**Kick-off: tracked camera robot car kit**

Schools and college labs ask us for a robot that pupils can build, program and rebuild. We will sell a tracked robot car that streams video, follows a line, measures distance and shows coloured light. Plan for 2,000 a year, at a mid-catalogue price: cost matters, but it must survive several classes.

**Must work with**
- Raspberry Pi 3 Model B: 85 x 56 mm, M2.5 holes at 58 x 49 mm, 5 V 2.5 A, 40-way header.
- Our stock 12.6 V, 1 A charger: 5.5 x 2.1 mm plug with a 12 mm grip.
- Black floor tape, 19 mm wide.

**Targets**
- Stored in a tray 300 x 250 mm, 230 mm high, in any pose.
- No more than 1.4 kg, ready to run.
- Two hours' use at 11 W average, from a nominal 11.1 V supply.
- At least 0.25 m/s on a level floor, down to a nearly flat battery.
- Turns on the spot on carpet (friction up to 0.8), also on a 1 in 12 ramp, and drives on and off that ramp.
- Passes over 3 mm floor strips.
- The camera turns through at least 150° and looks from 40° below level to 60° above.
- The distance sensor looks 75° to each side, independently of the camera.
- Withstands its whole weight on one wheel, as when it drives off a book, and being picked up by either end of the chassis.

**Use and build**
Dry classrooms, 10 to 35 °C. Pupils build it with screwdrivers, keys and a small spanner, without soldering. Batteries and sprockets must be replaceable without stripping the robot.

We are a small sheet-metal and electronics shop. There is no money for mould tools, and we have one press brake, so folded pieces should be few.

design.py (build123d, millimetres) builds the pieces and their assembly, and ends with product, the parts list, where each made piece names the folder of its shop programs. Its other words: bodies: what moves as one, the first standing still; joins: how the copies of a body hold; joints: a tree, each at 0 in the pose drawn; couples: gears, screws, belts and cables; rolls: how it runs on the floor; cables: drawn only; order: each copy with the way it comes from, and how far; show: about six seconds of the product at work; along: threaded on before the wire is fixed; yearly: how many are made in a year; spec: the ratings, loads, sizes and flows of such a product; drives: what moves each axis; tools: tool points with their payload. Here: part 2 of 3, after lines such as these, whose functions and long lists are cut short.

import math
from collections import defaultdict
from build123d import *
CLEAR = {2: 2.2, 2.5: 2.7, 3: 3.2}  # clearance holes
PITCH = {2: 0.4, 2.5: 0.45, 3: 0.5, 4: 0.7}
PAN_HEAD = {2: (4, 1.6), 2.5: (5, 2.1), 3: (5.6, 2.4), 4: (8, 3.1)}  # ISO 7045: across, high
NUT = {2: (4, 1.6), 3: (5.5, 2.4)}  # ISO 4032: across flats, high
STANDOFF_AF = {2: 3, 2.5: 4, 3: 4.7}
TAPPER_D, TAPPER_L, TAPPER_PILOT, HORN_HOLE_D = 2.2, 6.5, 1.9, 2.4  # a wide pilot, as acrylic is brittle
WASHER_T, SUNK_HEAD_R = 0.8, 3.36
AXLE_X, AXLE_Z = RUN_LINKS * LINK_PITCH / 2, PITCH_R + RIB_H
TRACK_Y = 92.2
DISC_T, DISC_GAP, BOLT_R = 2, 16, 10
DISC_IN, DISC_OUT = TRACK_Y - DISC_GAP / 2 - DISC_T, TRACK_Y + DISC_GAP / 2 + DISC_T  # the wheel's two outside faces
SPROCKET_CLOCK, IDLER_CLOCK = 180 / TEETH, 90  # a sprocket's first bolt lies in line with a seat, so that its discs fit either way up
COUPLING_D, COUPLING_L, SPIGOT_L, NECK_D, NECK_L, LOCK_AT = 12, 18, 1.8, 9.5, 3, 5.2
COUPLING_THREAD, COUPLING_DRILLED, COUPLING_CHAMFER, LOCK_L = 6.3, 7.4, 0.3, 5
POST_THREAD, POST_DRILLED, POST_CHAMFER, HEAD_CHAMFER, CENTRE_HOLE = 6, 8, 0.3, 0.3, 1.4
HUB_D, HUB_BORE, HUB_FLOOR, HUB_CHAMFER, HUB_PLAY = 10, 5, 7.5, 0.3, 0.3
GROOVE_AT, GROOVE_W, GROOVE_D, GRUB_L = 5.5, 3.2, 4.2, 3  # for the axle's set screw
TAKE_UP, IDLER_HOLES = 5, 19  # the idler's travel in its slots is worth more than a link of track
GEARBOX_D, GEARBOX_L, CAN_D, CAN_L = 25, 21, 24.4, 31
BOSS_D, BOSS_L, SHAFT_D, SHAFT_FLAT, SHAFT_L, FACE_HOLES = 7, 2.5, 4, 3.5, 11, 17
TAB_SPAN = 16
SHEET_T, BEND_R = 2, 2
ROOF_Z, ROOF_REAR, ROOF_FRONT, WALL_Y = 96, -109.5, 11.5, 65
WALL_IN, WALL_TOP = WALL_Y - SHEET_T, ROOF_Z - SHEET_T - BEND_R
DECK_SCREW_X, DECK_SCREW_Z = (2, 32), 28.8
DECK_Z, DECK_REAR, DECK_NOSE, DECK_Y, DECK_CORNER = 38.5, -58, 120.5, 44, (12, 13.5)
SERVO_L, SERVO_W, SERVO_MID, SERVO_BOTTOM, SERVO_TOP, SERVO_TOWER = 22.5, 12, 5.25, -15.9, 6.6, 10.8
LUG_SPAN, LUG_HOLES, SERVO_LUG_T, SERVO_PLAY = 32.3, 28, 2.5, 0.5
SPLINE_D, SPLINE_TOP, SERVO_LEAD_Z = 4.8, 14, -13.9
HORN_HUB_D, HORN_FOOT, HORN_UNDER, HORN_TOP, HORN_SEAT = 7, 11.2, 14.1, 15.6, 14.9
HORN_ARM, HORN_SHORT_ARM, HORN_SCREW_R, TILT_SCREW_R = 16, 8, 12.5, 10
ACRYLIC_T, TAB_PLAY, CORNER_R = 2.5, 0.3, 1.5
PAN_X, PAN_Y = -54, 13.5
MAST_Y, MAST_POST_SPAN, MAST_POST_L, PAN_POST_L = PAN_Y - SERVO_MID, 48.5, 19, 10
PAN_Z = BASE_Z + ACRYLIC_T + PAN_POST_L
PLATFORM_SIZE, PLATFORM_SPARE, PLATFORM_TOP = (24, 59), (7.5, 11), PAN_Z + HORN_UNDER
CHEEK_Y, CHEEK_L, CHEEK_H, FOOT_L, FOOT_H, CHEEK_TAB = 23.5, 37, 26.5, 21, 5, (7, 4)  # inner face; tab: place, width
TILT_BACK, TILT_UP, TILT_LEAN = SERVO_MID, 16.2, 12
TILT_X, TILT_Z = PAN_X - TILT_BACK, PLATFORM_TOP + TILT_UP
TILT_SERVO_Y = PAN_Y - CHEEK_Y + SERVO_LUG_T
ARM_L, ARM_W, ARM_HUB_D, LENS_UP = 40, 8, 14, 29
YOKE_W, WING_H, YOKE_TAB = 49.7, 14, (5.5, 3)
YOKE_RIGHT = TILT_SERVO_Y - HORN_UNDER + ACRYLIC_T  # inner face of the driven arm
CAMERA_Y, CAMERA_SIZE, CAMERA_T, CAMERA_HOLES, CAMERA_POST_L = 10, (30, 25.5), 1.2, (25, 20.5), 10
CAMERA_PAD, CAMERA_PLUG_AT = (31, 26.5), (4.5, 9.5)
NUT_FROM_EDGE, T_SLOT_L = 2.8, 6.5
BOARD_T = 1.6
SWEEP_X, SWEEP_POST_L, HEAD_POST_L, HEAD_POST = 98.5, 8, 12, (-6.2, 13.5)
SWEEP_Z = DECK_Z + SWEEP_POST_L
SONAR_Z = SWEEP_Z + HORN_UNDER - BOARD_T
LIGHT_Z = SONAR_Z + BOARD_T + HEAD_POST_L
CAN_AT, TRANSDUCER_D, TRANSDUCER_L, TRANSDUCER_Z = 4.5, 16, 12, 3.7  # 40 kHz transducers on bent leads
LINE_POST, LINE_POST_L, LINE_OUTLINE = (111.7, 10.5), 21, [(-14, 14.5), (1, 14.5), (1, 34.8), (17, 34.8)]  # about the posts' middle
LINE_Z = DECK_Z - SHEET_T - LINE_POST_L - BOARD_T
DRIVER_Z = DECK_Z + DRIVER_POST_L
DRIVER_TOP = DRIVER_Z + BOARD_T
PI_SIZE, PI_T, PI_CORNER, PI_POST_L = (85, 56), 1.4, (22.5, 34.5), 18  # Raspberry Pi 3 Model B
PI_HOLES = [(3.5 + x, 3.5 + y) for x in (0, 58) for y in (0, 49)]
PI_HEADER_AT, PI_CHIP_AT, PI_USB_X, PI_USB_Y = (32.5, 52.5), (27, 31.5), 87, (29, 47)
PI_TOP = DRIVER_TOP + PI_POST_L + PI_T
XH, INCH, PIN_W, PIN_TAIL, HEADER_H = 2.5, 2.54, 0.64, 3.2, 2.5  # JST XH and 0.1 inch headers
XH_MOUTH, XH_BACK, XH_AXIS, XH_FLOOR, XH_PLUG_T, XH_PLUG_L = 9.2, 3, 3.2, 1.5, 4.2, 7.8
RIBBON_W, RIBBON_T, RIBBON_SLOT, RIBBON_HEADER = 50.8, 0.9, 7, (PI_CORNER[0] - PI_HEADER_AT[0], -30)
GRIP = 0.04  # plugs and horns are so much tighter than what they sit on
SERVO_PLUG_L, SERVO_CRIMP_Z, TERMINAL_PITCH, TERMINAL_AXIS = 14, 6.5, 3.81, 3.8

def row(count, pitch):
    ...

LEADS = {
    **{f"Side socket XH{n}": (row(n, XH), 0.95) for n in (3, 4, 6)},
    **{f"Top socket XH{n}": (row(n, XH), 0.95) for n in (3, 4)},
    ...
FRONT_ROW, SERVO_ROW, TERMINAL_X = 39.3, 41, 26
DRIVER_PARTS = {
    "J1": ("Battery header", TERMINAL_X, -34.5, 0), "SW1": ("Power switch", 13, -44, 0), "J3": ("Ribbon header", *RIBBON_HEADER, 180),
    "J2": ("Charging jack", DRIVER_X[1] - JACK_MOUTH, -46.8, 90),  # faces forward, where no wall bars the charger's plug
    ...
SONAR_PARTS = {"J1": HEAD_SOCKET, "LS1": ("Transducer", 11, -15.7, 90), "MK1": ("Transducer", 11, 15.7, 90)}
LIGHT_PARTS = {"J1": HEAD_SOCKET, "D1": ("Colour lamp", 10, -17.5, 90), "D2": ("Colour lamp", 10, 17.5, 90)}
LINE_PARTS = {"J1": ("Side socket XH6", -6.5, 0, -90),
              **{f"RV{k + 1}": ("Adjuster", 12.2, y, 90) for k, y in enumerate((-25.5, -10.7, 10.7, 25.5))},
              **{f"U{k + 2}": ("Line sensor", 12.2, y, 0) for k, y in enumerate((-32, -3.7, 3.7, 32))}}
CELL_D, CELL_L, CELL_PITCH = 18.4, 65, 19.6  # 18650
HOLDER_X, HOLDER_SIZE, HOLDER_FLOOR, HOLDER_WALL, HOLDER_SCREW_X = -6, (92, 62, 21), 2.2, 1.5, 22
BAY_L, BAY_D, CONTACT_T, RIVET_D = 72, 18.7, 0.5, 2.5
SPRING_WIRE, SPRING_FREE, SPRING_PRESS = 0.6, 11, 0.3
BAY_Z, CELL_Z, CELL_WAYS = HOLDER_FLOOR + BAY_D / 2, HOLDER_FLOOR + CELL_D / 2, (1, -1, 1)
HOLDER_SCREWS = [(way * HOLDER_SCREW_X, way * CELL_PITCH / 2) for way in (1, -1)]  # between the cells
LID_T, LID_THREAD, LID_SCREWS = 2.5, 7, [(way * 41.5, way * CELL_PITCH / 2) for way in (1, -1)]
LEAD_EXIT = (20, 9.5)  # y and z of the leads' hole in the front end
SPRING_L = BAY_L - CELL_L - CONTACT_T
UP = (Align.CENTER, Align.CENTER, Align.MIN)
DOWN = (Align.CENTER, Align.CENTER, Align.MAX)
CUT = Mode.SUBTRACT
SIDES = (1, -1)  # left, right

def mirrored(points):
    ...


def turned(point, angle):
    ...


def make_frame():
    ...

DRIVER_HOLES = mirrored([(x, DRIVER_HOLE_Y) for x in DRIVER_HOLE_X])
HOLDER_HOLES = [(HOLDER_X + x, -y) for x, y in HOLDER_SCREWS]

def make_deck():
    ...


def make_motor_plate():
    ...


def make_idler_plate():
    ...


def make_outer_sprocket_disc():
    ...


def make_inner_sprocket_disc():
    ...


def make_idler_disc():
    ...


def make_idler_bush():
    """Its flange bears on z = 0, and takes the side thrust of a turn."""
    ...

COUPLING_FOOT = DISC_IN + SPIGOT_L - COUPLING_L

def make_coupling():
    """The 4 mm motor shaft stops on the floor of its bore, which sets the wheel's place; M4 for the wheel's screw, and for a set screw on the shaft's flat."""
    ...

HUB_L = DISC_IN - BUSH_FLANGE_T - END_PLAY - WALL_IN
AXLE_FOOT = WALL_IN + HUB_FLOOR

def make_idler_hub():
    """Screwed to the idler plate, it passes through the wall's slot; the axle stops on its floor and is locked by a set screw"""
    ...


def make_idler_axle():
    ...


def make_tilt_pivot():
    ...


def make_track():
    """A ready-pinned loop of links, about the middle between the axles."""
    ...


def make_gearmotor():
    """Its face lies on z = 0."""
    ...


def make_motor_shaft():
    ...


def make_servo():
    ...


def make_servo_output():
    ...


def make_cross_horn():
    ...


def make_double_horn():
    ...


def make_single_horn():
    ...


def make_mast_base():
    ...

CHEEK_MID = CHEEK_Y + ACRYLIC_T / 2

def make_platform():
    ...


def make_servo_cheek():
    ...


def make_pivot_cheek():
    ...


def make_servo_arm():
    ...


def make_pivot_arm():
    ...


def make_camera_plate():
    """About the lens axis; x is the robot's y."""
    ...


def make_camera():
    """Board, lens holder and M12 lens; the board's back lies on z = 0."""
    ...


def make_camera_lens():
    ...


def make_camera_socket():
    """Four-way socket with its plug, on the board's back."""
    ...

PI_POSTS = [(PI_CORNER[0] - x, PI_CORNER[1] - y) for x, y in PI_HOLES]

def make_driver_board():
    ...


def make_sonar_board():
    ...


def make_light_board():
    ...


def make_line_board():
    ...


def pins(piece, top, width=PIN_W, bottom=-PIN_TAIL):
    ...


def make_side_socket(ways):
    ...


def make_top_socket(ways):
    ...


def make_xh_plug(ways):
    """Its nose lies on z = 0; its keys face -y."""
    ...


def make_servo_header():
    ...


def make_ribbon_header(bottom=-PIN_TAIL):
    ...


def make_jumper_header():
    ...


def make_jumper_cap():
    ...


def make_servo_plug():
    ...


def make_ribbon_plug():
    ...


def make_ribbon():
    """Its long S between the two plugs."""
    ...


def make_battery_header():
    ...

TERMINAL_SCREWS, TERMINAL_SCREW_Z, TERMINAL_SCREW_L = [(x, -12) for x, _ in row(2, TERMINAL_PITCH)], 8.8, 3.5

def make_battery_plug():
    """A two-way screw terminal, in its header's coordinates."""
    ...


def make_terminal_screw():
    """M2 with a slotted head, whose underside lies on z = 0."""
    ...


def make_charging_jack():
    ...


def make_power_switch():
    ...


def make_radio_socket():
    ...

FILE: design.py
def make_radio():
    """A Bluetooth module, in its socket's coordinates."""
    with BuildPart() as radio:
        with Locations((0, -11.25)):
            Box(6 * INCH, 2.5, INCH, align=UP)
        with Locations(*[(x, -7.5, INCH / 2) for x, _ in row(6, INCH)]):
            Box(PIN_W, 5.5, PIN_W)
        with Locations((0, -28, INCH)):
            Box(16, 35, 1.2, align=UP)
        with Locations((0, -31, INCH + 1.2)):
            Box(13, 27, 0.8, align=UP)
            Box(6, 6, 1.7, align=UP)
    return radio.part


def make_transducer():
    wire = 0.9
    legs = pins("Transducer", TRANSDUCER_Z + wire / 2, wire)
    with BuildPart() as can:
        with BuildSketch(Plane((0, -CAN_AT, TRANSDUCER_Z), (1, 0, 0), (0, -1, 0))):
            Circle(TRANSDUCER_D / 2)
        extrude(amount=TRANSDUCER_L)
        fillet(can.edges().filter_by(GeomType.CIRCLE).sort_by(Axis.Y)[0], 0.6)
        with BuildSketch(Plane((0, -CAN_AT - TRANSDUCER_L, TRANSDUCER_Z), (1, 0, 0), (0, -1, 0))):
            Circle(TRANSDUCER_D / 2 - 1.7)
        extrude(amount=-1, mode=CUT)
        with Locations(*[(x, -CAN_AT / 2, TRANSDUCER_Z) for x, _ in LEADS["Transducer"][0]]):
            Box(wire, CAN_AT, wire)
        add(legs)
    return can.part


def make_transducer_mesh():
    with BuildPart() as mesh:
        with BuildSketch(Plane((0, 1 - CAN_AT - TRANSDUCER_L, TRANSDUCER_Z), (1, 0, 0), (0, -1, 0))):
            Circle(TRANSDUCER_D / 2 - 1.7)
        extrude(amount=0.5)
    return mesh.part


def make_colour_lamp():
    """A 5 mm lamp laid flat on bent leads."""
    axis, legs = 2.9, pins("Colour lamp", 3.15, 0.5, -2.6)
    with BuildPart() as lamp:
        with BuildSketch(Plane((0, -2.5, axis), (1, 0, 0), (0, 0, 1))):
            with BuildLine():
                Polyline((2.5, -6.1), (2.5, -1), (axis, -1), (axis, 0), (0, 0), (0, -8.6))
                RadiusArc((0, -8.6), (2.5, -6.1), -2.5)
            make_face()
        revolve(axis=Axis((0, 0, axis), (0, 1, 0)))
        with Locations(*[(x, -1.25, axis) for x, _ in LEADS["Colour lamp"][0]]):
            Box(0.5, 2.5, 0.5)
        add(legs)
    return lamp.part


def make_adjuster():
    legs = pins("Adjuster", 1, bottom=-2.6)
    with BuildPart() as pot:
        with BuildSketch():
            RectangleRounded(6.6, 7, 1.5)
        extrude(amount=2.5)
        Cylinder(3.1, 4, align=UP)
        Cylinder(2.4, 15, align=UP)
        with Locations((0, 0, 15)):
            Box(0.8, 5, 1.6, mode=CUT)
        add(legs)
    return pot.part


def make_line_sensor():
    """Hangs under the board on its leads and looks down."""
    top = -BOARD_T - 2.4
    legs = pins("Line sensor", 1, 0.6, top)
    with BuildPart() as sensor:
        with BuildSketch(Plane.XY.offset(top)):
            RectangleRounded(10.2, 5.8, 1.2)
        extrude(amount=-4)
        with Locations((0, 0, top - 4)):
            with GridLocations(5.5, 0, 2, 1):
                Sphere(1.5)
            Box(1, 4.5, 1.4, align=DOWN)
        add(legs)
    return sensor.part


# ================================================================ computer: z = 0 is its upper face
def make_computer():
    with BuildPart() as pi:
        with BuildSketch():
            RectangleRounded(*PI_SIZE, 3, align=Align.MIN)
            with Locations(*PI_HOLES):
                Circle(CLEAR[2.5] / 2, mode=CUT)
        extrude(amount=-PI_T)
        with Locations((7.5, 28, -PI_T)):  # card holder
            Box(12, 13, 1.5, align=DOWN)
            with Locations((-1, 0, -0.3)):
                Box(10, 11, 0.8, align=DOWN, mode=CUT)
        with Locations(*[(x, y) for x in (9, 13, 17) for y in (10, 14, 42)], (50, 42), (54, 20), (38, 18), (42, 22), (1.5, 43)):
            Box(2.2, 2, 1, align=UP)
    return pi.part


def make_chip(size):
    with BuildPart() as chip:
        Box(size, size, 1.2, align=UP)
    return chip.part


def port(size, openings):
    """A shell whose mouth lies at x = 0 and faces +x; openings: width, height, depth, z of the middle."""
    with BuildPart() as shell:
        Box(*size, align=(Align.MAX, Align.CENTER, Align.MIN))
        for width, height, depth, z in openings:
            with Locations((-depth / 2, 0, z)):
                Box(depth, width, height, mode=CUT)
    return shell.part


USB_A, USB_LOW = (12, 4.5, 9), 4  # type A plug: wide, high, deep


def make_usb_socket():
    return port((17, 13.3, 15.6), [(*USB_A, USB_LOW), (*USB_A, USB_LOW + 8.4)])


def make_lan_socket():
    return port((21.3, 16, 13.5), [(11.8, 7, 14, 7.5), (4, 3, 14, 2.6)])


def make_hdmi_socket():
    return port((11.5, 15, 6.3), [(14, 4.5, 7, 3.4)])


def make_micro_socket():
    return port((5.6, 7.5, 2.8), [(6.9, 1.9, 4, 1.4)])


def make_audio_socket():
    with BuildPart() as jack:
        Box(12.5, 7, 6, align=(Align.MAX, Align.CENTER, Align.MIN))
        with Locations((0, 0, 3)):
            Cylinder(2.9, 5, rotation=(0, 90, 0))
            Cylinder(1.8, 20, rotation=(0, 90, 0), mode=CUT)
    return jack.part


def make_flex_socket():
    with BuildPart() as socket:
        Box(3, 20.5, 4.4, align=UP)
        with Locations((0.4, 0, 4.4)):
            Box(3.4, 22.4, 1.1, align=UP)
            Box(0.6, 16.5, 6, mode=CUT)
    return socket.part


def make_heat_sink():
    with BuildPart() as sink:
        Box(14, 14, 1.5, align=UP)
        with GridLocations(2.2, 0, 7, 1):
            Box(0.8, 14, 5, align=UP)
    return sink.part


def make_memory_card():
    with BuildPart() as card:
        Box(15, 11 + GRIP, 0.8, align=(Align.MAX, Align.CENTER, Align.MAX))
    return card.part


def make_usb_plug():
    with BuildPart() as plug:
        Box(USB_A[2] + 2, USB_A[0], USB_A[1] + GRIP, align=(Align.MIN, Align.CENTER, Align.CENTER))
        with BuildSketch(Plane.YZ.offset(USB_A[2] + 2)):
            RectangleRounded(15, 7.4, 2)
        extrude(amount=18)
        with BuildSketch(Plane.YZ.offset(USB_A[2] + 20)):
            Circle(2.8)
        extrude(amount=5)
    return plug.part


# ================================================================ battery: the holder's back lies on z = 0
def make_cell_holder():
    """A box with three cradles; the rooms at its ends hold the protection circuit and the bosses for the lid's screws."""
    length, width, height = HOLDER_SIZE
    inside, end = width - 2 * HOLDER_WALL, (length - BAY_L) / 2 - 2 * HOLDER_WALL
    with BuildPart() as holder:
        with BuildSketch():
            RectangleRounded(length, width, 2)
        extrude(amount=height)
        with Locations((0, 0, BAY_Z + 3.2)):  # the cradles end just past the cells' middle, and catch them
            Box(BAY_L, inside, height, align=UP, mode=CUT)
        with GridLocations(0, CELL_PITCH, 1, 3):
            with Locations((0, 0, BAY_Z)):
                Cylinder(BAY_D / 2, BAY_L, rotation=(0, 90, 0), mode=CUT)
        with BuildSketch(Plane.XY.offset(HOLDER_FLOOR)):
            with GridLocations(46, 0, 2, 1):
                Rectangle(BAY_L - 46, inside)
            with GridLocations(length - 2 * HOLDER_WALL - end, 0, 2, 1):
                Rectangle(end, inside)
            with Locations(*LID_SCREWS):
                Circle(4.2, mode=CUT)
        extrude(amount=height, mode=CUT)
        with Locations(*[(way * BAY_L / 2, (k - 1) * CELL_PITCH, CELL_Z) for k, way in enumerate(CELL_WAYS)]):
            Cylinder(RIVET_D / 2, 3 * HOLDER_WALL, rotation=(0, 90, 0), mode=CUT)
        with BuildSketch(Plane.YZ.offset(length / 2)):
            with Locations(LEAD_EXIT):
                SlotCenterToCenter(4, 2)
        extrude(amount=-HOLDER_WALL, mode=CUT)
        with Locations(*[(x, y, height) for x, y in LID_SCREWS]):
            Hole(3 / 2, LID_THREAD)
        with Locations(*[(x, y, HOLDER_FLOOR) for x, y in HOLDER_SCREWS]):
            CounterSinkHole(CLEAR[3] / 2, SUNK_HEAD_R, counter_sink_angle=90)
    return holder.part


def make_holder_lid():
    """Shuts the cells in, and is the robot's belly; its inner face lies on z = 0."""
    length, width, _ = HOLDER_SIZE
    with BuildPart() as lid:
        with BuildSketch():
            RectangleRounded(length, width, 2)
        extrude(amount=LID_T)
        chamfer(lid.edges().group_by(Axis.Z)[-1], 1.5)
        with GridLocations(0, width - 2 * HOLDER_WALL - 1.4, 1, 2):  # lips inside the walls
            Box(BAY_L - 0.4, 1, 1.5, align=DOWN)
        with Locations(*[(x, y, LID_T) for x, y in LID_SCREWS]):
            CounterSinkHole(CLEAR[3] / 2, SUNK_HEAD_R, counter_sink_angle=90)
    return lid.part


def make_cell():
    with BuildPart() as cell:
        Cylinder(CELL_D / 2, CELL_L - 1.2, align=UP)
        chamfer(cell.edges().filter_by(GeomType.CIRCLE), 0.4)
        Cylinder(3.3, CELL_L, align=UP)
    return cell.part


def make_cell_spring():
    with BuildPart() as coil:
        Cone(4.5, 3, SPRING_L + SPRING_PRESS, align=UP)
        Cone(4.5 - SPRING_WIRE, 3 - SPRING_WIRE, SPRING_L + SPRING_PRESS, align=UP, mode=CUT)
    return coil.part


def make_cell_contact():
    """A button, riveted through the holder's end wall."""
    with BuildPart() as contact:
        Cylinder(4.5, CONTACT_T, align=UP)
        Cylinder(RIVET_D / 2, CONTACT_T + HOLDER_WALL, align=UP)
        with Locations((0, 0, CONTACT_T + HOLDER_WALL)):
            Cylinder(RIVET_D, CONTACT_T, align=UP)
    return contact.part


def make_ring(bore, outside, thickness):
    with BuildPart() as ring:
        Cylinder(outside / 2, thickness, align=UP)
        Hole(bore / 2)
    return ring.part


# ================================================================ fasteners
def screw(d, length, head_d, head_h, point=None, crown=0.55):
    """A cross-recessed pan head; the bearing face lies on z = 0 and the shank points to -z."""
    tip = (0.38 * d, 0.12 * d) if point is None else point
    with BuildPart() as part:
        with BuildSketch(Plane.XZ):
            with BuildLine():
                Polyline((head_d / 2, (1 - crown) * head_h), (head_d / 2, 0), (d / 2, 0), (d / 2, tip[1] - length), (tip[0], -length), (0, -length), (0, head_h),
                         (0.29 * head_d, head_h))
                RadiusArc((0.29 * head_d, head_h), (head_d / 2, (1 - crown) * head_h), head_d / 2.5)
            make_face()
        revolve(axis=Axis.Z)
        with Locations((0, 0, head_h)):
            Box(0.5 * head_d, 0.13 * head_d, 0.55 * head_h, align=DOWN, mode=CUT)
            Box(0.13 * head_d, 0.5 * head_d, 0.55 * head_h, align=DOWN, mode=CUT)
    return part.part


def make_screw(d, length):
    return screw(d, length, *PAN_HEAD[d])


def make_tapping_screw():
    return screw(TAPPER_D, TAPPER_L, 4.2, 1.8, (0.2, 1.75))


def make_binding_screw(length):
    return screw(3, length, 8, 1.6, crown=0.7)


def make_set_screw(d, length):
    """ISO 4026; its top face lies on z = 0."""
    with BuildPart() as part:
        Cylinder(d / 2, length, align=DOWN)
        chamfer(part.edges().group_by(Axis.Z)[0], 0.12 * d)
        with BuildSketch():
            RegularPolygon(d / 4, 6, major_radius=False)
        extrude(amount=-0.39 * length, mode=CUT)
    return part.part


def make_hexagon_screw():
    """ISO 4017 M3 x 8."""
    with BuildPart() as part:
        Cylinder(3 / 2, 8, align=DOWN)
        chamfer(part.edges().group_by(Axis.Z)[0], 0.36)
        with BuildSketch():
            RegularPolygon(NUT[3][0] / 2, 6, major_radius=False)
        extrude(amount=2)
    return part.part


def make_sunk_screw():
    with BuildPart() as part:
        Cone(1.5, SUNK_HEAD_R, SUNK_HEAD_R - 1.5, align=DOWN)
        Cylinder(1.5, 8, align=DOWN)
        with BuildSketch():
            RegularPolygon(1, 6, major_radius=False)
        extrude(amount=-1.1, mode=CUT)
    return part.part


def hexagon(d, across, height):
    with BuildPart() as part:
        with BuildSketch():
            RegularPolygon(across / 2, 6, major_radius=False)
            Circle(d / 2, mode=CUT)
        extrude(amount=height)
    return part.part


def make_nut(d):
    return hexagon(d, *NUT[d])


def make_standoff(d, length):
    return hexagon(d, STANDOFF_AF[d], length)


# ================================================================ where each copy stands, and the order of assembly
PLACES, BODIES, JOINS = defaultdict(list), defaultdict(list), []
X, Y, Z = Vector(1, 0, 0), Vector(0, 1, 0), Vector(0, 0, 1)
FLIP = Rot(180, 0, 0)


def frame_at(origin, z=Z, x=X):
    return Plane(origin, x, z).location


def along(place, direction):
    return (place * Pos(direction)).position - place.position


def put(piece, *places, body="frame"):
    """Adds copies of a piece, and gives their names."""
    names = [f"{piece}-{len(PLACES[piece]) + k + 1}" for k in range(len(places))]
    PLACES[piece] += places
    BODIES[body] += names
    return names


def step(names, way=Z, travel=25):
    return {"put": names, "from": [round(v, 6) for v in way], "travel": travel}


def fit(piece, *places, body="frame", way=Z, travel=25, join=None):
    """A step that brings copies in along their own z, or along another way of theirs. join: to which copy, and how."""
    names = put(piece, *places, body=body)
    if join:
        JOINS.extend([name, *join] for name in names)
    return step(names, along(places[0], way), travel)


def group(name, steps, way, travel):
    return [{"group": name, "steps": steps}, step(["@" + name], way, travel)]


def spots(base, points, z=0):
    return [base * Pos(x, y, z) for x, y in points]


def flipped(places):
    return [place * FLIP for place in places]


def populate(piece, base, parts, body="frame"):
    """Steps for a board and its wired parts; also each part's copy and place, by its reference."""
    steps, found = [fit(piece, base, body=body)], {}
    for reference, (name, x, y, angle) in parts.items():
        place = base * Pos(x, y, BOARD_T) * Rot(0, 0, angle)
        steps.append(fit(name, place, body=body, way=-Z if name == "Line sensor" else Z, join=(piece + "-1", "solder")))
        found[reference] = (steps[-1]["put"][0], place)
        if name == "Transducer":
            steps[-1]["put"] += put("Transducer mesh", place, body=body)
    return steps, found


def plug(socket, ways, body="frame"):
    """The step for an XH plug, and the place of its back."""
    name, place = socket
    nose = place * (Pos(0, -XH_BACK, XH_AXIS) * Rot(90, 0, 0) * Rot(0, 0, 180) if name.startswith("Side") else Pos(0, 0, XH_FLOOR))
    return fit(f"Plug XH{ways}", nose, body=body, travel=8, join=(name, "press")), nose * Pos(0, 0, XH_PLUG_L)


def servo(place, body, moves):
    return put("Servo", place, body=body) + put("Servo output", place, body=moves)


def servo_on_posts(place, length, under, moves):
    """A servo on two M2 standoffs; under: the thickness of the plate that they stand on."""
    lugs = [(SERVO_MID + way * LUG_HOLES / 2, 0) for way in SIDES]
    return [fit(f"Standoff M2x{length}", *spots(place, lugs, -length)), fit("Screw M2x6", *flipped(spots(place, lugs, -length - under))),
            step(servo(place, "frame", moves), Z, 40), fit("Screw M2x6", *spots(place, lugs, SERVO_LUG_T))]


def wheel(base, inner, outer, clock, body):
    """Two discs on three standoffs; base lies on the inner disc's inboard face."""
    bolts = [turned((BOLT_R, 0), clock + 120 * k) for k in range(3)]
    return [fit(inner, base, body=body), fit("Standoff M3x16", *spots(base, bolts, DISC_T), body=body),
            fit("Screw M3x8", *flipped(spots(base, bolts)), body=body), fit(outer, base * Pos(0, 0, DISC_T + DISC_GAP), body=body),
            fit("Screw M3x8", *spots(base, bolts, DISC_GAP + 2 * DISC_T), body=body)]


ORDER = [{"put": put("Frame", Location())}]

# Mast: base plate and pan servo
mast = Pos(PAN_X, MAST_Y, ROOF_Z)
mast_posts = mirrored([(0, MAST_POST_SPAN / 2)])
pan = frame_at((PAN_X, PAN_Y, PAN_Z), Z, -Y)
ORDER += [fit("Standoff M3x19", *spots(mast, mast_posts)), fit("Screw M3x8", *flipped(spots(mast, mast_posts, -SHEET_T)))]
ORDER += group("mast base", [fit("Mast base", mast * Pos(0, 0, MAST_POST_L)), *servo_on_posts(pan, PAN_POST_L, ACRYLIC_T, "pan")], Z, 40)
ORDER += [fit("Screw M3x8", *spots(mast, mast_posts, MAST_POST_L + ACRYLIC_T))]

# Mast: pan platform with its cheeks and the tilt servo
platform = Pos(PAN_X, PAN_Y, PLATFORM_TOP)
cheeks = {side: frame_at((PAN_X, PAN_Y + side * CHEEK_MID, PLATFORM_TOP), -Y) for side in SIDES}  # on their middle planes
tilt = frame_at((TILT_X, TILT_SERVO_Y, TILT_Z), -Y)
tilt_lugs = [(SERVO_MID + way * LUG_HOLES / 2, 0) for way in SIDES]
horn_screws = [(way * HORN_SCREW_R, 0) for way in SIDES]
MIDDLE, T_NUT = Pos(0, 0, -ACRYLIC_T / 2), Pos(0, NUT_FROM_EDGE, 0) * Rot(-90, 0, 0) * Rot(0, 0, 90)
steps = [fit("Platform", platform * Pos(0, 0, -ACRYLIC_T), body="pan"),
         fit("Servo cheek", cheeks[-1] * MIDDLE, body="pan", way=Y), fit("Pivot cheek", cheeks[1] * MIDDLE, body="pan", way=Y),
         step(put("Nut M3", *[cheek * T_NUT for cheek in cheeks.values()], body="pan"), -Y, 8),
         fit("Screw M3x8", *flipped(spots(platform, mirrored([(0, CHEEK_MID)]), -ACRYLIC_T)), body="pan"),
         fit("Cross horn", pan, body="pan", join=("Servo output-1", "press")), fit("Screw M2x6", *spots(pan, horn_screws, HORN_TOP), body="pan"),
         fit("Nut M2", *[p * Rot(0, 0, 90) for p in flipped(spots(pan, horn_screws, HORN_UNDER - ACRYLIC_T))], body="pan", travel=8)]
ORDER += group("platform", steps, Z, 30)
ORDER += [fit("Screw M2x5", pan * Pos(0, 0, HORN_SEAT), body="pan"), {"put": servo(tilt, "pan", "tilt"), "path": [[0, 12, 0], [0, 0, 40]]}]
ORDER += [fit("Screw M2x8", *spots(tilt, tilt_lugs, SERVO_LUG_T + ACRYLIC_T), body="pan"), fit("Nut M2", *[p * Rot(0, 0, 90) for p in flipped(spots(tilt, tilt_lugs))], body="pan", travel=8)]

# Mast: yoke and camera
yoke = Pos(TILT_X, 0, TILT_Z) * Rot(0, -TILT_LEAN, 0)
arms = [yoke * frame_at((0, y, 0), -Y) for y in (YOKE_RIGHT, YOKE_RIGHT + YOKE_W + ACRYLIC_T)]
back = yoke * frame_at((0, CAMERA_Y, LENS_UP), X, Y)
camera = back * Pos(0, 0, ACRYLIC_T / 2 + CAMERA_POST_L)
camera_holes = [(x * CAMERA_HOLES[0] / 2, y * CAMERA_HOLES[1] / 2) for x in SIDES for y in SIDES]
yoke_edges = [back * Pos(YOKE_RIGHT - CAMERA_Y, 0) * Rot(0, 0, -90), back * Pos(YOKE_RIGHT + YOKE_W - CAMERA_Y, 0) * Rot(0, 0, 90)]
steps = [fit("Camera plate", back * MIDDLE, body="tilt"), fit("Standoff M2x10", *spots(back, camera_holes, ACRYLIC_T / 2), body="tilt"),
         fit("Screw M2x6", *flipped(spots(back, camera_holes, -ACRYLIC_T / 2)), body="tilt"),
         step([put(piece, camera, body="tilt")[0] for piece in ("Camera", "Camera lens", "Camera socket")], along(back, Z)),
         fit("Screw M2x6", *spots(camera, camera_holes, CAMERA_T), body="tilt"),
         step(put("Nut M3", *[edge * T_NUT for edge in yoke_edges], body="tilt"), along(back, -Z)),
         fit("Servo arm", arms[0], body="tilt"), fit("Pivot arm", arms[1], body="tilt", way=-Z),
         *[fit("Screw M3x8", edge * Pos(0, -ACRYLIC_T, 0) * Rot(90, 0, 0), body="tilt") for edge in yoke_edges]]
JOINS.append(["Camera socket-1", "Camera-1", "solder"])
ORDER += [{"group": "yoke", "steps": steps}, {"put": ["@yoke"], "path": [[0, -5, 0], [0, 0, 60]]}]
ORDER += [fit("Single horn", tilt, body="tilt", join=("Servo output-2", "press")), fit("Screw M2x5", tilt * Pos(0, 0, HORN_SEAT), body="tilt"),
          fit("Tapping screw", tilt * Pos(*turned((TILT_SCREW_R, 0), 90 + TILT_LEAN), HORN_TOP), body="tilt")]
pivot = frame_at((TILT_X, PAN_Y + CHEEK_Y, TILT_Z), -Y)
ORDER += [fit("Tilt pivot", pivot, body="pan", travel=12), fit("Binding screw M3x6", pivot * Pos(0, 0, -ACRYLIC_T) * FLIP, body="pan")]

# Idler mounts: hub and plate are screwed together on the bench, and go through the wall from inside.
# Their two hexagon screws and nuts take a spanner with the track on, and clamp the mount where the track's upper run sags about 4 mm
idler_holes = mirrored([(0, IDLER_HOLES / 2)])
for side, name in zip(SIDES, ("left", "right")):
    foot = frame_at((AXLE_X, side * WALL_IN, AXLE_Z), side * Y)
    inside = foot * Pos(0, 0, -SHEET_T)
    ORDER += [{"group": name + " mount", "steps": [fit("Idler hub", foot), fit("Idler plate", inside, way=-Z), fit("Binding screw M3x8", inside * FLIP)]},
              {"put": [f"@{name} mount"], "path": [[0, -side * (HUB_L + 2), 0], [0, 0, -50]]},
              fit("Hexagon screw", *spots(foot, idler_holes, SHEET_T)), fit("Nut M3", *flipped(spots(inside, idler_holes)), travel=8)]

# Deck: battery holder, sweep servo and line board
deck, deck_under = Pos(0, 0, DECK_Z), Pos(0, 0, DECK_Z - SHEET_T)
holder = deck_under * Pos(HOLDER_X, 0) * FLIP
cells = [holder * Pos(0, (k - 1) * CELL_PITCH, CELL_Z) * Rot(0, 90 * way, 0) * Pos(0, 0, -BAY_L / 2) for k, way in enumerate(CELL_WAYS)]
sweep_servo = Pos(SWEEP_X, 0, SWEEP_Z)
line_posts = mirrored([LINE_POST])
steps = [fit("Deck", Location()),
         step(put("Cell holder", holder) + put("Cell spring", *cells) + put("Cell contact", *[c * Pos(0, 0, SPRING_L + CELL_L) for c in cells]), -Z),
         fit("Sunk screw", *flipped(spots(deck_under, HOLDER_HOLES, -HOLDER_FLOOR))), fit("Nut M3", *spots(deck, HOLDER_HOLES)),
         fit("Standoff M3x21", *spots(deck_under, line_posts, -LINE_POST_L), way=-Z), fit("Screw M3x8", *spots(deck, line_posts)),
         *servo_on_posts(sweep_servo, SWEEP_POST_L, SHEET_T, "head"),
         fit("Standoff M3x11", *spots(deck, DRIVER_HOLES)), fit("Screw M3x5", *flipped(spots(deck_under, DRIVER_HOLES)))]
line_steps, line = populate("Line board", Pos(LINE_POST[0], 0, LINE_Z), LINE_PARTS)
steps += group("line board", line_steps, -Z, 40) + [fit("Screw M3x8", *flipped(spots(Pos(0, 0, LINE_Z), line_posts)))]

# Deck: driver board and computer
driver_steps, driver = populate("Driver board", Pos(0, 0, DRIVER_Z), DRIVER_PARTS)
driver_steps += [fit("Standoff M2.5x18", *spots(Pos(0, 0, DRIVER_TOP), PI_POSTS)), fit("Screw M2.5x8", *flipped(spots(Pos(0, 0, DRIVER_Z), PI_POSTS)))]
steps += group("driver board", driver_steps, Z, 40) + [fit("Screw M3x5", *spots(Pos(0, 0, DRIVER_TOP), DRIVER_HOLES))]
pi = Pos(*PI_CORNER, PI_TOP) * Rot(0, 0, 180)
computer = (put("Computer", pi) + put("Computer header", pi * Pos(*PI_HEADER_AT)) + put("Processor", pi * Pos(*PI_CHIP_AT))
            + put("Hub chip", pi * Pos(58, 33)) + put("USB socket", *spots(pi, [(PI_USB_X, y) for y in PI_USB_Y]))
            + put("LAN socket", pi * Pos(PI_USB_X, 10.25)) + put("HDMI socket", pi * Pos(32, -1) * Rot(0, 0, -90))
            + put("Micro USB socket", pi * Pos(10.6, -1) * Rot(0, 0, -90)) + put("Audio socket", pi * Pos(53.5, 0) * Rot(0, 0, -90))
            + put("Flex socket", *spots(pi, [(3.5, 28), (45, 11.5)])))
ribbon_plugs = [pi * Pos(*PI_HEADER_AT, HEADER_H), driver["J3"][1] * Pos(0, 0, HEADER_H)]

steps += [step(computer), fit("Screw M2.5x8", *spots(pi, PI_HOLES)), fit("Heat sink", pi * Pos(*PI_CHIP_AT, 1.2), join=("Processor-1", "glue")),
          fit("Memory card", pi * Pos(11.5, 28, -PI_T - 0.3), way=-X, travel=14, join=("Computer-1", "press")),
          step(put("Ribbon plug", *ribbon_plugs) + put("Ribbon", Pos(RIBBON_HEADER[0], 0, 0))),
          fit("Radio", driver["J6"][1], way=-Y, join=(driver["J6"][0], "press"))]
JOINS += [["Ribbon plug-1", "Computer header-1", "press"], ["Ribbon plug-2", driver["J3"][0], "press"]]
steps += [fit("Jumper cap", *spots(driver["J18"][1], row(10, INCH)[::2], HEADER_H), travel=8, join=(driver["J18"][0], "press"))]
SERVO_PORTS = {"sweep": "J8", "tilt": "J9", "pan": "J10"}
steps += [fit("Servo plug", driver[port_][1] * Pos(0, 0, HEADER_H), join=(driver[port_][0], "press")) for port_ in SERVO_PORTS.values()]
plug_backs = {}
for lead, socket, ways in (("left motor", driver["J4"], 2), ("right motor", driver["J5"], 2), ("sonar", driver["J11"], 4), ("light", driver["J16"], 4),
                           ("line", driver["J13"], 6), ("line board", line["J1"], 6)):
    plug_step, plug_backs[lead] = plug(socket, ways)
    steps.append(plug_step)
usb_plug = pi * Pos(PI_USB_X - USB_A[2], PI_USB_Y[1], USB_LOW)
steps += [fit("Battery plug", driver["J1"][1], way=-Y, travel=10, join=(driver["J1"][0], "press"))]
steps[-1]["put"] += put("Terminal screw", *spots(driver["J1"][1], TERMINAL_SCREWS, TERMINAL_SCREW_Z))
steps += [fit("USB plug", usb_plug, way=X, join=("USB socket-2", "press"))]
ORDER += group("deck", steps, -Z, 100)

# Running gear, left and right. Its screws and those of the deck go in with medium threadlocker
face_holes = mirrored([(0, FACE_HOLES / 2)])
for side, name in zip(SIDES, ("left", "right")):
    wall = frame_at((0, side * WALL_Y, DECK_SCREW_Z), side * Y)
    deck_screws = [(x, 0) for x in DECK_SCREW_X]
    ORDER += [fit("Screw M3x8", *spots(wall, deck_screws)), fit("Nut M3", *flipped(spots(wall, deck_screws, -2 * SHEET_T)), travel=8)]
    rear, front = (frame_at((x, 0, AXLE_Z), side * Y) for x in (-AXLE_X, AXLE_X))
    inner, sprocket, idler = Pos(0, 0, WALL_IN - SHEET_T), name + " sprocket", name + " idler"
    coupling = rear * Pos(0, 0, COUPLING_FOOT)
    steps = [step(put("Gearmotor", rear * inner) + put("Motor shaft", rear * inner, body=sprocket)), fit("Motor plate", rear * inner)]
    ORDER += [{"group": name + " motor", "steps": steps}, {"put": [f"@{name} motor"], "path": [[0, -side * 12, 0], [0, 0, -50]]},
              fit("Screw M3x8", *spots(rear, face_holes, WALL_Y)), fit("Coupling", coupling, body=sprocket),
              fit("Set screw M4x5", coupling * frame_at((SHAFT_FLAT - SHAFT_D / 2 + LOCK_L, 0, LOCK_AT), X, Y), body=sprocket)]
    ORDER += group(sprocket, wheel(rear * Pos(0, 0, DISC_IN), "Inner sprocket disc", "Outer sprocket disc", SPROCKET_CLOCK, sprocket), side * Y, 30)
    ORDER += [fit("Washer M4", rear * Pos(0, 0, DISC_IN + DISC_T), body=sprocket, travel=30),
              fit("Screw M4x6", rear * Pos(0, 0, DISC_IN + DISC_T + WASHER_T), body=sprocket, travel=35)]
    steps = wheel(front * Pos(0, 0, DISC_IN), "Idler disc", "Idler disc", IDLER_CLOCK, idler)
    for seat, disc in zip((front * Pos(0, 0, DISC_IN) * FLIP, front * Pos(0, 0, DISC_OUT)), (steps[0], steps[3])):
        steps.append(fit("Idler bush", seat, body=idler, join=(disc["put"][0], "press")))
    ORDER += group(idler, steps + [fit("Idler axle", front * Pos(0, 0, AXLE_FOOT), travel=45)], side * Y, 30)
    ORDER += [fit("Set screw M3x3", front * frame_at((GROOVE_D / 2 + GRUB_L, 0, AXLE_FOOT + GROOVE_AT), X, Y))]
    # The track is laid round the wheels open, and closed by its last pin
    ORDER += [{"put": put("Track", Pos(0, side * TRACK_Y, AXLE_Z)), "in_place": "wound"}]

# Sensor head
head_posts = mirrored([HEAD_POST])
sonar_base, light_base = Pos(SWEEP_X, 0, SONAR_Z), Pos(SWEEP_X, 0, LIGHT_Z)
steps, sonar = populate("Sonar board", sonar_base, SONAR_PARTS, "head")
light_steps, light = populate("Light board", light_base, LIGHT_PARTS, "head")
steps += [fit("Double horn", sweep_servo, body="head", join=("Servo output-3", "press")),
          fit("Screw M2x5", *flipped(spots(sonar_base, mirrored([(0, HORN_SCREW_R)]))), body="head"),
          fit("Nut M2", *spots(sweep_servo, mirrored([(0, HORN_SCREW_R)]), HORN_TOP), body="head", travel=8),
          fit("Standoff M3x12", *spots(sonar_base, head_posts, BOARD_T), body="head"), fit("Screw M3x5", *flipped(spots(sonar_base, head_posts)), body="head")]
ORDER += group("sonar board", steps, Z, 30) + [fit("Screw M2x5", sweep_servo * Pos(0, 0, HORN_SEAT), body="head")]
ORDER += group("light board", light_steps, Z, 30) + [fit("Screw M3x8", *spots(light_base, head_posts, BOARD_T), body="head")]
for lead, socket in (("sonar board", sonar["J1"]), ("light board", light["J1"])):
    plug_step, plug_backs[lead] = plug(socket, 4, "head")
    ORDER.append(plug_step)
ORDER += [step(put("Cell", cell * Pos(0, 0, SPRING_L)), -Z) for cell in cells]
JOINS += [[f"Cell-{k}", "Cell holder-1", "snap"] for k in (1, 2, 3)]
lid = holder * Pos(0, 0, HOLDER_SIZE[2])
ORDER += [fit("Holder lid", lid), fit("Sunk screw", *spots(lid, LID_SCREWS, LID_T))]


def copies(piece, shape):
    return [place * shape for place in PLACES[piece]]


if __name__ == "__main__":
    assembly = Compound(children=[
        *copies("Frame", make_frame()),  # Frame
        *copies("Deck", make_deck()),  # Deck
        *copies("Motor plate", make_motor_plate()),  # Motor plate
        *copies("Idler plate", make_idler_plate()),  # Idler plate
        *copies("Inner sprocket disc", make_inner_sprocket_disc()),  # Inner sprocket disc
        *copies("Outer sprocket disc", make_outer_sprocket_disc()),  # Outer sprocket disc
        *copies("Idler disc", make_idler_disc()),  # Idler disc
        *copies("Idler bush", make_idler_bush()),  # Idler bush
        *copies("Coupling", make_coupling()),  # Coupling
        *copies("Idler axle", make_idler_axle()),  # Idler axle
        *copies("Idler hub", make_idler_hub()),  # Idler hub
        *copies("Track", make_track()),  # Track
        *copies("Gearmotor", make_gearmotor()),  # Gearmotor
        *copies("Motor shaft", make_motor_shaft()),  # Motor shaft
        *copies("Mast base", make_mast_base()),  # Mast base
        *copies("Platform", make_platform()),  # Platform
        *copies("Servo cheek", make_servo_cheek()),  # Servo cheek
        *copies("Pivot cheek", make_pivot_cheek()),  # Pivot cheek
        *copies("Servo arm", make_servo_arm()),  # Servo arm
        *copies("Pivot arm", make_pivot_arm()),  # Pivot arm
        *copies("Camera plate", make_camera_plate()),  # Camera plate
        *copies("Tilt pivot", make_tilt_pivot()),  # Tilt pivot
        *copies("Camera", make_camera()),  # Camera
        *copies("Camera lens", make_camera_lens()),  # Camera lens
        *copies("Camera socket", make_camera_socket()),  # Camera socket
        *copies("Servo", make_servo()),  # Servo
        *copies("Servo output", make_servo_output()),  # Servo output
        *copies("Cross horn", make_cross_horn()),  # Cross horn
        *copies("Single horn", make_single_horn()),  # Single horn
        *copies("Double horn", make_double_horn()),  # Double horn
        *copies("Driver board", make_driver_board()),  # Driver board
        *copies("Sonar board", make_sonar_board()),  # Sonar board
        *copies("Light board", make_light_board()),  # Light board
        *copies("Line board", make_line_board()),  # Line board
        *copies("Side socket XH3", make_side_socket(3)),  # Side socket XH3
        *copies("Side socket XH4", make_side_socket(4)),  # Side socket XH4
        *copies("Side socket XH6", make_side_socket(6)),  # Side socket XH6
        *copies("Top socket XH2", make_top_socket(2)),  # Top socket XH2
        *copies("Top socket XH3", make_top_socket(3)),  # Top socket XH3
        *copies("Top socket XH4", make_top_socket(4)),  # Top socket XH4
        *copies("Plug XH2", make_xh_plug(2)),  # Plug XH2
        *copies("Plug XH4", make_xh_plug(4)),  # Plug XH4
        *copies("Plug XH6", make_xh_plug(6)),  # Plug XH6
        *copies("Servo header", make_servo_header()),  # Servo header
        *copies("Jumper header", make_jumper_header()),  # Jumper header
        *copies("Jumper cap", make_jumper_cap()),  # Jumper cap
        *copies("Servo plug", make_servo_plug()),  # Servo plug
        *copies("Ribbon header", make_ribbon_header()),  # Ribbon header
        *copies("Ribbon plug", make_ribbon_plug()),  # Ribbon plug
        *copies("Ribbon", make_ribbon()),  # Ribbon
        *copies("Battery header", make_battery_header()),  # Battery header
        *copies("Battery plug", make_battery_plug()),  # Battery plug
        *copies("Terminal screw", make_terminal_screw()),  # Terminal screw
        *copies("Charging jack", make_charging_jack()),  # Charging jack
        *copies("Power switch", make_power_switch()),  # Power switch
        *copies("Radio socket", make_radio_socket()),  # Radio socket
        *copies("Radio", make_radio()),  # Radio
        *copies("Transducer", make_transducer()),  # Transducer
        *copies("Transducer mesh", make_transducer_mesh()),  # Transducer mesh
        *copies("Colour lamp", make_colour_lamp()),  # Colour lamp
        *copies("Adjuster", make_adjuster()),  # Adjuster
        *copies("Line sensor", make_line_sensor()),  # Line sensor
        *copies("Computer", make_computer()),  # Computer
        *copies("Computer header", make_ribbon_header(0)),  # Computer header
        *copies("Processor", make_chip(14)),  # Processor
        *copies("Hub chip", make_chip(9)),  # Hub chip
        *copies("USB socket", make_usb_socket()),  # USB socket
        *copies("LAN socket", make_lan_socket()),  # LAN socket
        *copies("HDMI socket", make_hdmi_socket()),  # HDMI socket
        *copies("Micro USB socket", make_micro_socket()),  # Micro USB socket
        *copies("Audio socket", make_audio_socket()),  # Audio socket
        *copies("Flex socket", make_flex_socket()),  # Flex socket
        *copies("Heat sink", make_heat_sink()),  # Heat sink
        *copies("Memory card", make_memory_card()),  # Memory card
        *copies("USB plug", make_usb_plug()),  # USB plug
        *copies("Cell holder", make_cell_holder()),  # Cell holder
        *copies("Holder lid", make_holder_lid()),  # Holder lid
        *copies("Cell spring", make_cell_spring()),  # Cell spring
        *copies("Cell contact", make_cell_contact()),  # Cell contact
        *copies("Cell", make_cell()),  # Cell
        *copies("Standoff M2x8", make_standoff(2, 8)),  # Standoff M2x8
        *copies("Standoff M2x10", make_standoff(2, 10)),  # Standoff M2x10
        *copies("Standoff M2.5x18", make_standoff(2.5, 18)),  # Standoff M2.5x18
        *copies("Standoff M3x11", make_standoff(3, 11)),  # Standoff M3x11
        *copies("Standoff M3x12", make_standoff(3, 12)),  # Standoff M3x12
        *copies("Standoff M3x16", make_standoff(3, 16)),  # Standoff M3x16
        *copies("Standoff M3x19", make_standoff(3, 19)),  # Standoff M3x19
        *copies("Standoff M3x21", make_standoff(3, 21)),  # Standoff M3x21
        *copies("Screw M2x5", make_screw(2, 5)),  # Screw M2x5
        *copies("Screw M2x6", make_screw(2, 6)),  # Screw M2x6
        *copies("Screw M2x8", make_screw(2, 8)),  # Screw M2x8
        *copies("Screw M2.5x8", make_screw(2.5, 8)),  # Screw M2.5x8
        *copies("Screw M3x5", make_screw(3, 5)),  # Screw M3x5
        *copies("Screw M3x8", make_screw(3, 8)),  # Screw M3x8
        *copies("Screw M4x6", make_screw(4, 6)),  # Screw M4x6
        *copies("Set screw M3x3", make_set_screw(3, GRUB_L)),  # Set screw M3x3
        *copies("Set screw M4x5", make_set_screw(4, LOCK_L)),  # Set screw M4x5
        *copies("Hexagon screw", make_hexagon_screw()),  # Hexagon screw
        *copies("Sunk screw", make_sunk_screw()),  # Sunk screw
        *copies("Tapping screw", make_tapping_screw()),  # Tapping screw
        *copies("Binding screw M3x6", make_binding_screw(6)),  # Binding screw M3x6
        *copies("Binding screw M3x8", make_binding_screw(8)),  # Binding screw M3x8
        *copies("Nut M2", make_nut(2)),  # Nut M2
        *copies("Nut M3", make_nut(3)),  # Nut M3
        *copies("Washer M4", make_ring(4.3, 9, WASHER_T)),  # Washer M4
    ])


# ================================================================ cables
def lead(d, finish, start, *way, end):
    """A cable from start to end, each (body, point, direction), through points that are (body, x, y, z)."""
    points = [Vector(start[1]), *[Vector(p[1:]) for p in way], Vector(end[1])]
    headings = [Vector(start[2]), *[((b - a).normalized() + (c - b).normalized()).normalized() for a, b, c in zip(points, points[1:], points[2:])], Vector(end[2])]
    bodies = [start[0], *[p[0] for p in way], end[0]]
    return {"d": d, "finish": finish, "through": [[body, [round(v, 2) for v in point], [round(v, 3) for v in heading]] for body, point, heading in zip(bodies, points, headings)]}


def leaving(body, place, x=0, y=0):
    return body, (place * Pos(x, y)).position, along(place, Z)


def entering(body, place, x=0, y=0):
    return body, (place * Pos(x, y)).position, along(place, -Z)


def beside(way, shift, k):
    """The way of the wire that lies k places from the middle of its cable; shift: one direction for each point."""
    return [(body, x + k * dx, y + k * dy, z + k * dz) for (body, x, y, z), (dx, dy, dz) in zip(way, shift)]


F, BLACK = "frame", "black plastic"
CABLES = []
for k in (-1.5, -0.5, 0.5, 1.5):  # sonar and lights, with slack for the sweep
    CABLES.append(lead(1.4, BLACK, leaving(F, plug_backs["sonar"], -k * XH),
                       *beside([(F, 61, -31, 49), (F, 73, -33, 43), (F, 82, -25, 42), (F, 77, -14, 44), (F, 66, -11, 51), (F, 65, -3, 61)],
                               [(0.4, 1.7, 0), (-0.4, 1.5, 0), (-1.5, 0.3, 0), (-1, -1.1, 0), (-1, -1.1, 0), (-1.1, 1.2, 0)], k),
                       end=entering("head", plug_backs["sonar board"], k * XH)))
    CABLES.append(lead(1.4, BLACK, leaving(F, plug_backs["light"], k * XH),
                       *beside([(F, 40, -10, 70), (F, 50, -18, 62), (F, 60, -25, 55), (F, 68, -21, 59), (F, 62, -11, 68), (F, 65, -2, 76.5)],
                               [(0, 2, 0), (0.9, 1.3, 0), (0.2, 1.5, 0), (-1.5, 0.2, 0), (-1.5, -0.2, 0), (-0.9, 1.4, 0)], k),
                       end=entering("head", plug_backs["light board"], k * XH)))
for k in (-2.5, -1.5, -0.5, 0.5, 1.5, 2.5):  # line board, through the deck's oval
    CABLES.append(lead(1.4, BLACK, leaving(F, plug_backs["line"], -k * XH),
                       *beside([(F, 62, 0, 50), (F, 66, -2, 38), (F, 71, -2, 25), (F, 84, 0, 18.7)], [(0, 2, 0), (0, 1.6, 0), (0, 1.6, 0), (0, 2, 0)], k),
                       end=entering(F, plug_backs["line board"], k * XH)))
SERVO_LEAD = Pos(SERVO_MID - SERVO_L / 2, 0, SERVO_LEAD_Z) * Rot(0, -90, 0)
for k, colour in zip((-1, 0, 1), ("#6b3320 plastic", "#d02020 plastic", "#f09020 plastic")):
    ends = {name: entering(F, driver[port_][1] * Pos(0, 0, HEADER_H + SERVO_CRIMP_Z), k * INCH) for name, port_ in SERVO_PORTS.items()}
    CABLES.append(lead(1.1, colour, leaving(F, sweep_servo * SERVO_LEAD, 0, k * 1.2),
                       *beside([(F, 80, 4, 30), (F, 69, 7.5, 33), (F, 66, 9, 39), (F, 59, 21, 42), (F, 51, 44, 41), (F, 38, 55, 47), (F, 28, 54, 66), (F, 22, 47, 75)],
                               [(0, 1.2, 0), (0, 1.2, 0), (0.6, 1, 0), (1, 0.6, 0), (1.1, 0.4, 0), (0.4, 1.1, 0), (0, 1.2, 0), (0, 1.4, 0)], k), end=ends["sweep"]))
    CABLES.append(lead(1.1, colour, leaving("pan", tilt * SERVO_LEAD, 0, k * 1.2),
                       *beside([("pan", -71, 4, 151), (F, -74, 0, 135), (F, -71, -3, 118), (F, -62, 0, 106), (F, -56, 7, 97), (F, -58, 20, 88),
                                (F, -57, 40, 85), (F, -43, 52, 85), (F, -20, 49, 88), (F, 4, 41, 87)],  # its slack for the pan lies under the roof
                               [(-1.1, 0, 0.5), (-1.2, 0, 0), (-1.2, 0, 0), (-1, 0.6, 0), (-1.2, 0.3, 0), (-1.2, 0, 0), (-1.1, 0.4, 0), (-0.4, 1.1, 0), (0.2, 1.2, 0), (0, 1.4, 0)], k), end=ends["tilt"]))
    CABLES.append(lead(1.1, colour, leaving(F, pan * SERVO_LEAD, 0, k * 1.2),
                       *beside([(F, -54, 24, 109), (F, -54, 18, 102), (F, -53, 15, 96), (F, -52, 21, 90), (F, -30, 39, 85), (F, 0, 42, 82)],
                               [(1.2, 0, 0), (1.2, 0, 0), (1.2, 0, 0), (1, 0, 0.7), (0, 0.5, 1.2), (0, 1.4, 0)], k), end=ends["pan"]))
CABLES.append(lead(3.5, "black rubber", leaving("tilt", camera * Pos(*CAMERA_PLUG_AT, -7.5) * FLIP),
                   ("tilt", -78, 13, 186), (F, -82, 4, 158), (F, -79, 0, 125), (F, -77, 0.5, 96),
                   (F, -79, 10, 81), (F, -88, 22, 74), (F, -102, 19, 73), (F, -107.5, 7.5, 74), (F, -107.5, -1, 74.5), (F, -103.5, -8.5, 74.5), (F, -96.5, -12, 74.5),  # its slack lies under the roof
                   end=entering(F, usb_plug * Pos(USB_A[2] + 25, 0) * Rot(0, 90, 0))))
for k, colour in zip(SIDES, ("#d02020 plastic", BLACK)):
    CABLES.append(lead(1.6, colour, (F, (holder * Pos(HOLDER_SIZE[0] / 2 - HOLDER_WALL, LEAD_EXIT[0] + 2 * k, LEAD_EXIT[1])).position, X),
                       *beside([(F, 48, -29, 28), (F, 52, -46, 34), (F, 44, -53, 42), (F, 34, -46, 42.5), (F, TERMINAL_X + 0.4, -51, 42.5), (F, TERMINAL_X, -58.5, 45.5), (F, TERMINAL_X, -58.5, 52.3)],
                               [(-1, -1, 0), (-1, 0, 0), (0, 1, 0), (0, 1, 0), (-1.9, 0, 0), (-1.9, 0, 0), (-1.9, 0, 0)], k),
                       end=entering(F, driver["J1"][1] * Pos(0, -13, TERMINAL_AXIS) * Rot(90, 0, 0), -k * TERMINAL_PITCH / 2)))
    motor_ways = {1: [(F, -80, 11, 32 + 4 * k), (F, -82, 40, 46 + k), (F, -82, 62, 53.5 + k), (F, -73, 67.5, 53.5 + k), (F, -46, 67.5, 53.5 + k), (F, -36, 63.5, 54 + k),
                      (F, -33, 56, 60 + k), (F, -35, 50, 68 + k), (F, -41, 46, 70 + k)],  # round the wall's rear notch, and in at its round window
                  -1: [(F, -80, -11, 32 + 4 * k), (F, -68, -30, 48 + k), (F, -58, -46, 66 + k), (F, -49, -46, 71 + k)]}
    for side, name in zip(SIDES, ("left motor", "right motor")):
        tab = (-AXLE_X + 0.25, side * (WALL_IN - SHEET_T - GEARBOX_L - CAN_L - 1.5), AXLE_Z + k * TAB_SPAN / 2)
        CABLES.append(lead(1.3, colour, (F, tab, X), *motor_ways[side], end=entering(F, plug_backs[name], k * XH / 2)))


# ================================================================ the product
def made(material, finish, *names, **more):
    return {name: {"folder": name.lower().replace(" ", "_"), "material": material, "finish": finish, **more} for name in names}


def bought(what, finish, material, grams, **more):
    return {"bought": what, "finish": finish, "material": material, "grams": grams, **more}


def thread(d, start, end, male=False):
    return {"male": male, "d": d, "pitch": PITCH[d], "from": start, "to": end}


def standoff(d, length):
    return {"bought": f"brass hexagon standoff M{d} x {length}, tapped through", "finish": "brass", "material": "brass C360",
            "threads": [thread(d, [0, 0, 0], [0, 0, length])]}


def hinge(name, on, at, axis, **more):
    return {"name": name, "type": "hinge", "on": on, "moves": name, "at": at, "axis": axis, **more}


MOTOR = "DC gear motor JGA25-370, 12 V 4 W, 1:48, 170 rpm"
SERVO = "micro servo SG90, 5 V"
PI = "Raspberry Pi 3 Model B, 5 V 2.5 A"
CAMERA = "USB camera module 480p, 5 V 0.5 W, with M12 lens and lead"
HOLDER = f"closed holder for three 18650 cells in series, with screwed lid, 8 A protection and balancing circuit, leads, and coil contacts {SPRING_FREE} long when free"
TERMINAL = "screw terminal plug, two ways, 3.81 pitch, 8 A"
SONAR = "ultrasonic transducer 16 mm, 40 kHz"
RIBBON = "40-way ribbon cable, 130 mm, with two sockets"
WHITE, GREEN, TIN = "white plastic", "#58b878 plastic", "stainless steel"

product = {
    "name": "Tracked camera robot",
    "yearly": 2000,
    "pieces": {
        **made("aluminium 5052-H32", "#2a9ad8 anodised aluminium", "Frame", "Deck"),
        **made("aluminium 5052-H32", "aluminium", "Motor plate", "Idler plate", "Inner sprocket disc", "Outer sprocket disc", "Idler disc"),
        **made("aluminium 6061-T6", "aluminium", "Idler hub",
               threads=[thread(3, [0, 0, 0], [0, 0, HUB_FLOOR]), thread(3, [HUB_D / 2, 0, HUB_FLOOR + GROOVE_AT], [HUB_BORE / 2, 0, HUB_FLOOR + GROOVE_AT])]),
        **made("brass C360", "brass", "Coupling",
               threads=[thread(4, [0, 0, COUPLING_L], [0, 0, COUPLING_L - COUPLING_THREAD]), thread(4, [COUPLING_D / 2, 0, LOCK_AT], [SHAFT_D / 2, 0, LOCK_AT])]),
        **made("free-cutting steel 11SMnPb30", "nickel", "Idler axle"),
        **made("free-cutting steel 11SMnPb30", "nickel", "Tilt pivot", threads=[thread(3, [0, 0, 0], [0, 0, POST_THREAD])]),
        **made("acrylic", BLACK, "Mast base", "Platform", "Servo cheek", "Pivot cheek", "Servo arm", "Pivot arm", "Camera plate"),
        **made("FR4", BLACK, "Driver board", "Sonar board", "Light board", "Line board"),
        "Track": bought("plastic tank track chain, 41 wide, 56 links of 9.4 pitch on steel pins", "#26262a plastic", "acetal (POM)", 92),
        "Idler bush": bought("flanged dry-running plastic plain bush, 5 x 6 x 3.5, flange 10", "dark grey plastic", "PA6", 0.1),
        "Gearmotor": bought(MOTOR, "zinc steel", "steel", 86, threads=[thread(3, [0, y, 0], [0, y, -5.5]) for _, y in face_holes]),
        "Motor shaft": bought(MOTOR, "steel", "steel", 2),
        "Servo": bought(SERVO, "#2444c8 plastic", "PC", 8.7),
        "Servo output": bought(SERVO, WHITE, "acetal (POM)", 0.3, threads=[thread(2, [0, 0, SPLINE_TOP], [0, 0, SPLINE_TOP - 5.5])]),
        **{f"{kind} horn": bought(f"{kind.lower()} horn for a 20-tooth micro servo", WHITE, "PA6", 0.4) for kind in ("Cross", "Single", "Double")},
        "Camera": bought(CAMERA, BLACK, "FR4", 6),
        "Camera lens": bought(CAMERA, "#5a2a80 plastic", "glass", 0.2),
        "Camera socket": bought(CAMERA, WHITE, "PA6", 0.4),
        **{f"Side socket XH{n}": bought(f"JST S{n}B-XH-A socket, 3 A", WHITE, "PA6", 0.15 * n) for n in (3, 4, 6)},
        **{f"Top socket XH{n}": bought(f"JST B{n}B-XH-A socket, 3 A", WHITE, "PA6", 0.12 * n) for n in (2, 3, 4)},
        **{f"Plug XH{n}": bought(f"JST XHP-{n} plug, 3 A", WHITE, "PA6", 0.1 * n) for n in (2, 4, 6)},
        "Servo header": bought("pin header 1 x 3, 2.54 pitch, 3 A", BLACK, "PBT-GF30", 0.2),
        "Jumper header": bought("pin header 2 x 10, 2.54 pitch, 3 A", BLACK, "PBT-GF30", 1.2),
        "Jumper cap": bought("jumper cap, 2.54 pitch", BLACK, "PBT-GF30", 0.1),
        "Servo plug": bought("three-way servo lead plug, 3 A", BLACK, "PA6", 0.4),
        "Ribbon header": bought("pin header 2 x 20, 2.54 pitch, 3 A", BLACK, "PBT-GF30", 2.4),
        "Ribbon plug": bought(RIBBON, BLACK, "PBT-GF30", 3.5),
        "Ribbon": bought(RIBBON, "#a4a4b0 plastic", "PVC", 9, flexible=True),
        "Battery header": bought("terminal header, two ways, 3.81 pitch, 8 A", GREEN, "PA6", 0.7),
        "Battery plug": bought(TERMINAL, GREEN, "PA6", 1.4, threads=[thread(2, [x, y, TERMINAL_SCREW_Z], [x, y, TERMINAL_SCREW_Z - TERMINAL_SCREW_L]) for x, y in TERMINAL_SCREWS]),
        "Terminal screw": bought(TERMINAL, "nickel", "steel", 0.1, threads=[thread(2, [0, 0, 0], [0, 0, -TERMINAL_SCREW_L], True)]),
        "Charging jack": bought("DC power jack PJ-102AH for a 5.5 x 2.1 plug, 5 A", BLACK, "PBT-GF30", 1.3),
        "Power switch": bought("slide switch SS-12D06, 6 A", BLACK, "PA6", 1.3),
        "Radio socket": bought("angled socket strip 1 x 6, 2.54 pitch", BLACK, "PBT-GF30", 0.6),
        "Radio": bought("Bluetooth 4.0 serial module, 5 V 0.05 W", "#1c4fa0 plastic", "FR4", 3.5),
        "Transducer": bought(SONAR, "aluminium", "aluminium", 2),
        "Transducer mesh": bought(SONAR, "#222222 plastic", "steel", 0.1),
        "Colour lamp": bought("RGB LED 5 mm, common cathode, 20 mA", "clear", "acrylic", 0.3),
        "Adjuster": bought("trimmer 10k with long knob", BLACK, "PA6", 0.6),
        "Line sensor": bought("reflective infrared sensor TCRT5000, 20 mA", BLACK, "PC", 0.3),
        "Computer": bought(PI, "#1e8a4c plastic", "FR4", 20),
        **{name: bought(PI, BLACK, "PBT-GF30", grams) for name, grams in (("Computer header", 2.2), ("Processor", 0.6), ("Hub chip", 0.2), ("Audio socket", 0.8))},
        **{name: bought(PI, TIN, "steel", grams) for name, grams in (("USB socket", 4.5), ("LAN socket", 5.5), ("HDMI socket", 1.5), ("Micro USB socket", 0.3))},
        "Flex socket": bought(PI, WHITE, "PA6", 0.5),
        "Heat sink": bought("stick-on heat sink 14 x 14 x 5", "black paint", "aluminium", 1.5),
        "Memory card": bought("microSD card 8 GB", BLACK, "ABS", 0.3),
        "USB plug": bought("USB type A plug, moulded on the camera's lead", BLACK, "PVC", 4),
        "Cell holder": bought(HOLDER, BLACK, "ABS", 30, threads=[thread(3, [x, y, HOLDER_SIZE[2]], [x, y, HOLDER_SIZE[2] - LID_THREAD]) for x, y in LID_SCREWS]),
        "Holder lid": bought("screw-on lid for a closed three-cell holder", BLACK, "ABS", 15),
        "Cell spring": bought(HOLDER, "nickel", "spring steel", 0.3, flexible=True),
        "Cell contact": bought(HOLDER, "nickel", "steel", 0.2),
        "Cell": {"bought": "CELL 18650", "finish": "#3060b0 plastic", "grams": 45},
        **{f"Standoff M{d}x{length}": standoff(d, length) for d, length in ((2, 8), (2, 10), (2.5, 18), (3, 11), (3, 12), (3, 16), (3, 19), (3, 21))},
        **{f"Screw {size}": {"bought": f"ISO7045 {size}", "finish": "nickel"} for size in ("M2x5", "M2x6", "M2x8", "M2.5x8", "M3x5", "M3x8", "M4x6")},
        **{f"Set screw {size}": {"bought": f"ISO4026 {size}"} for size in ("M3x3", "M4x5")},
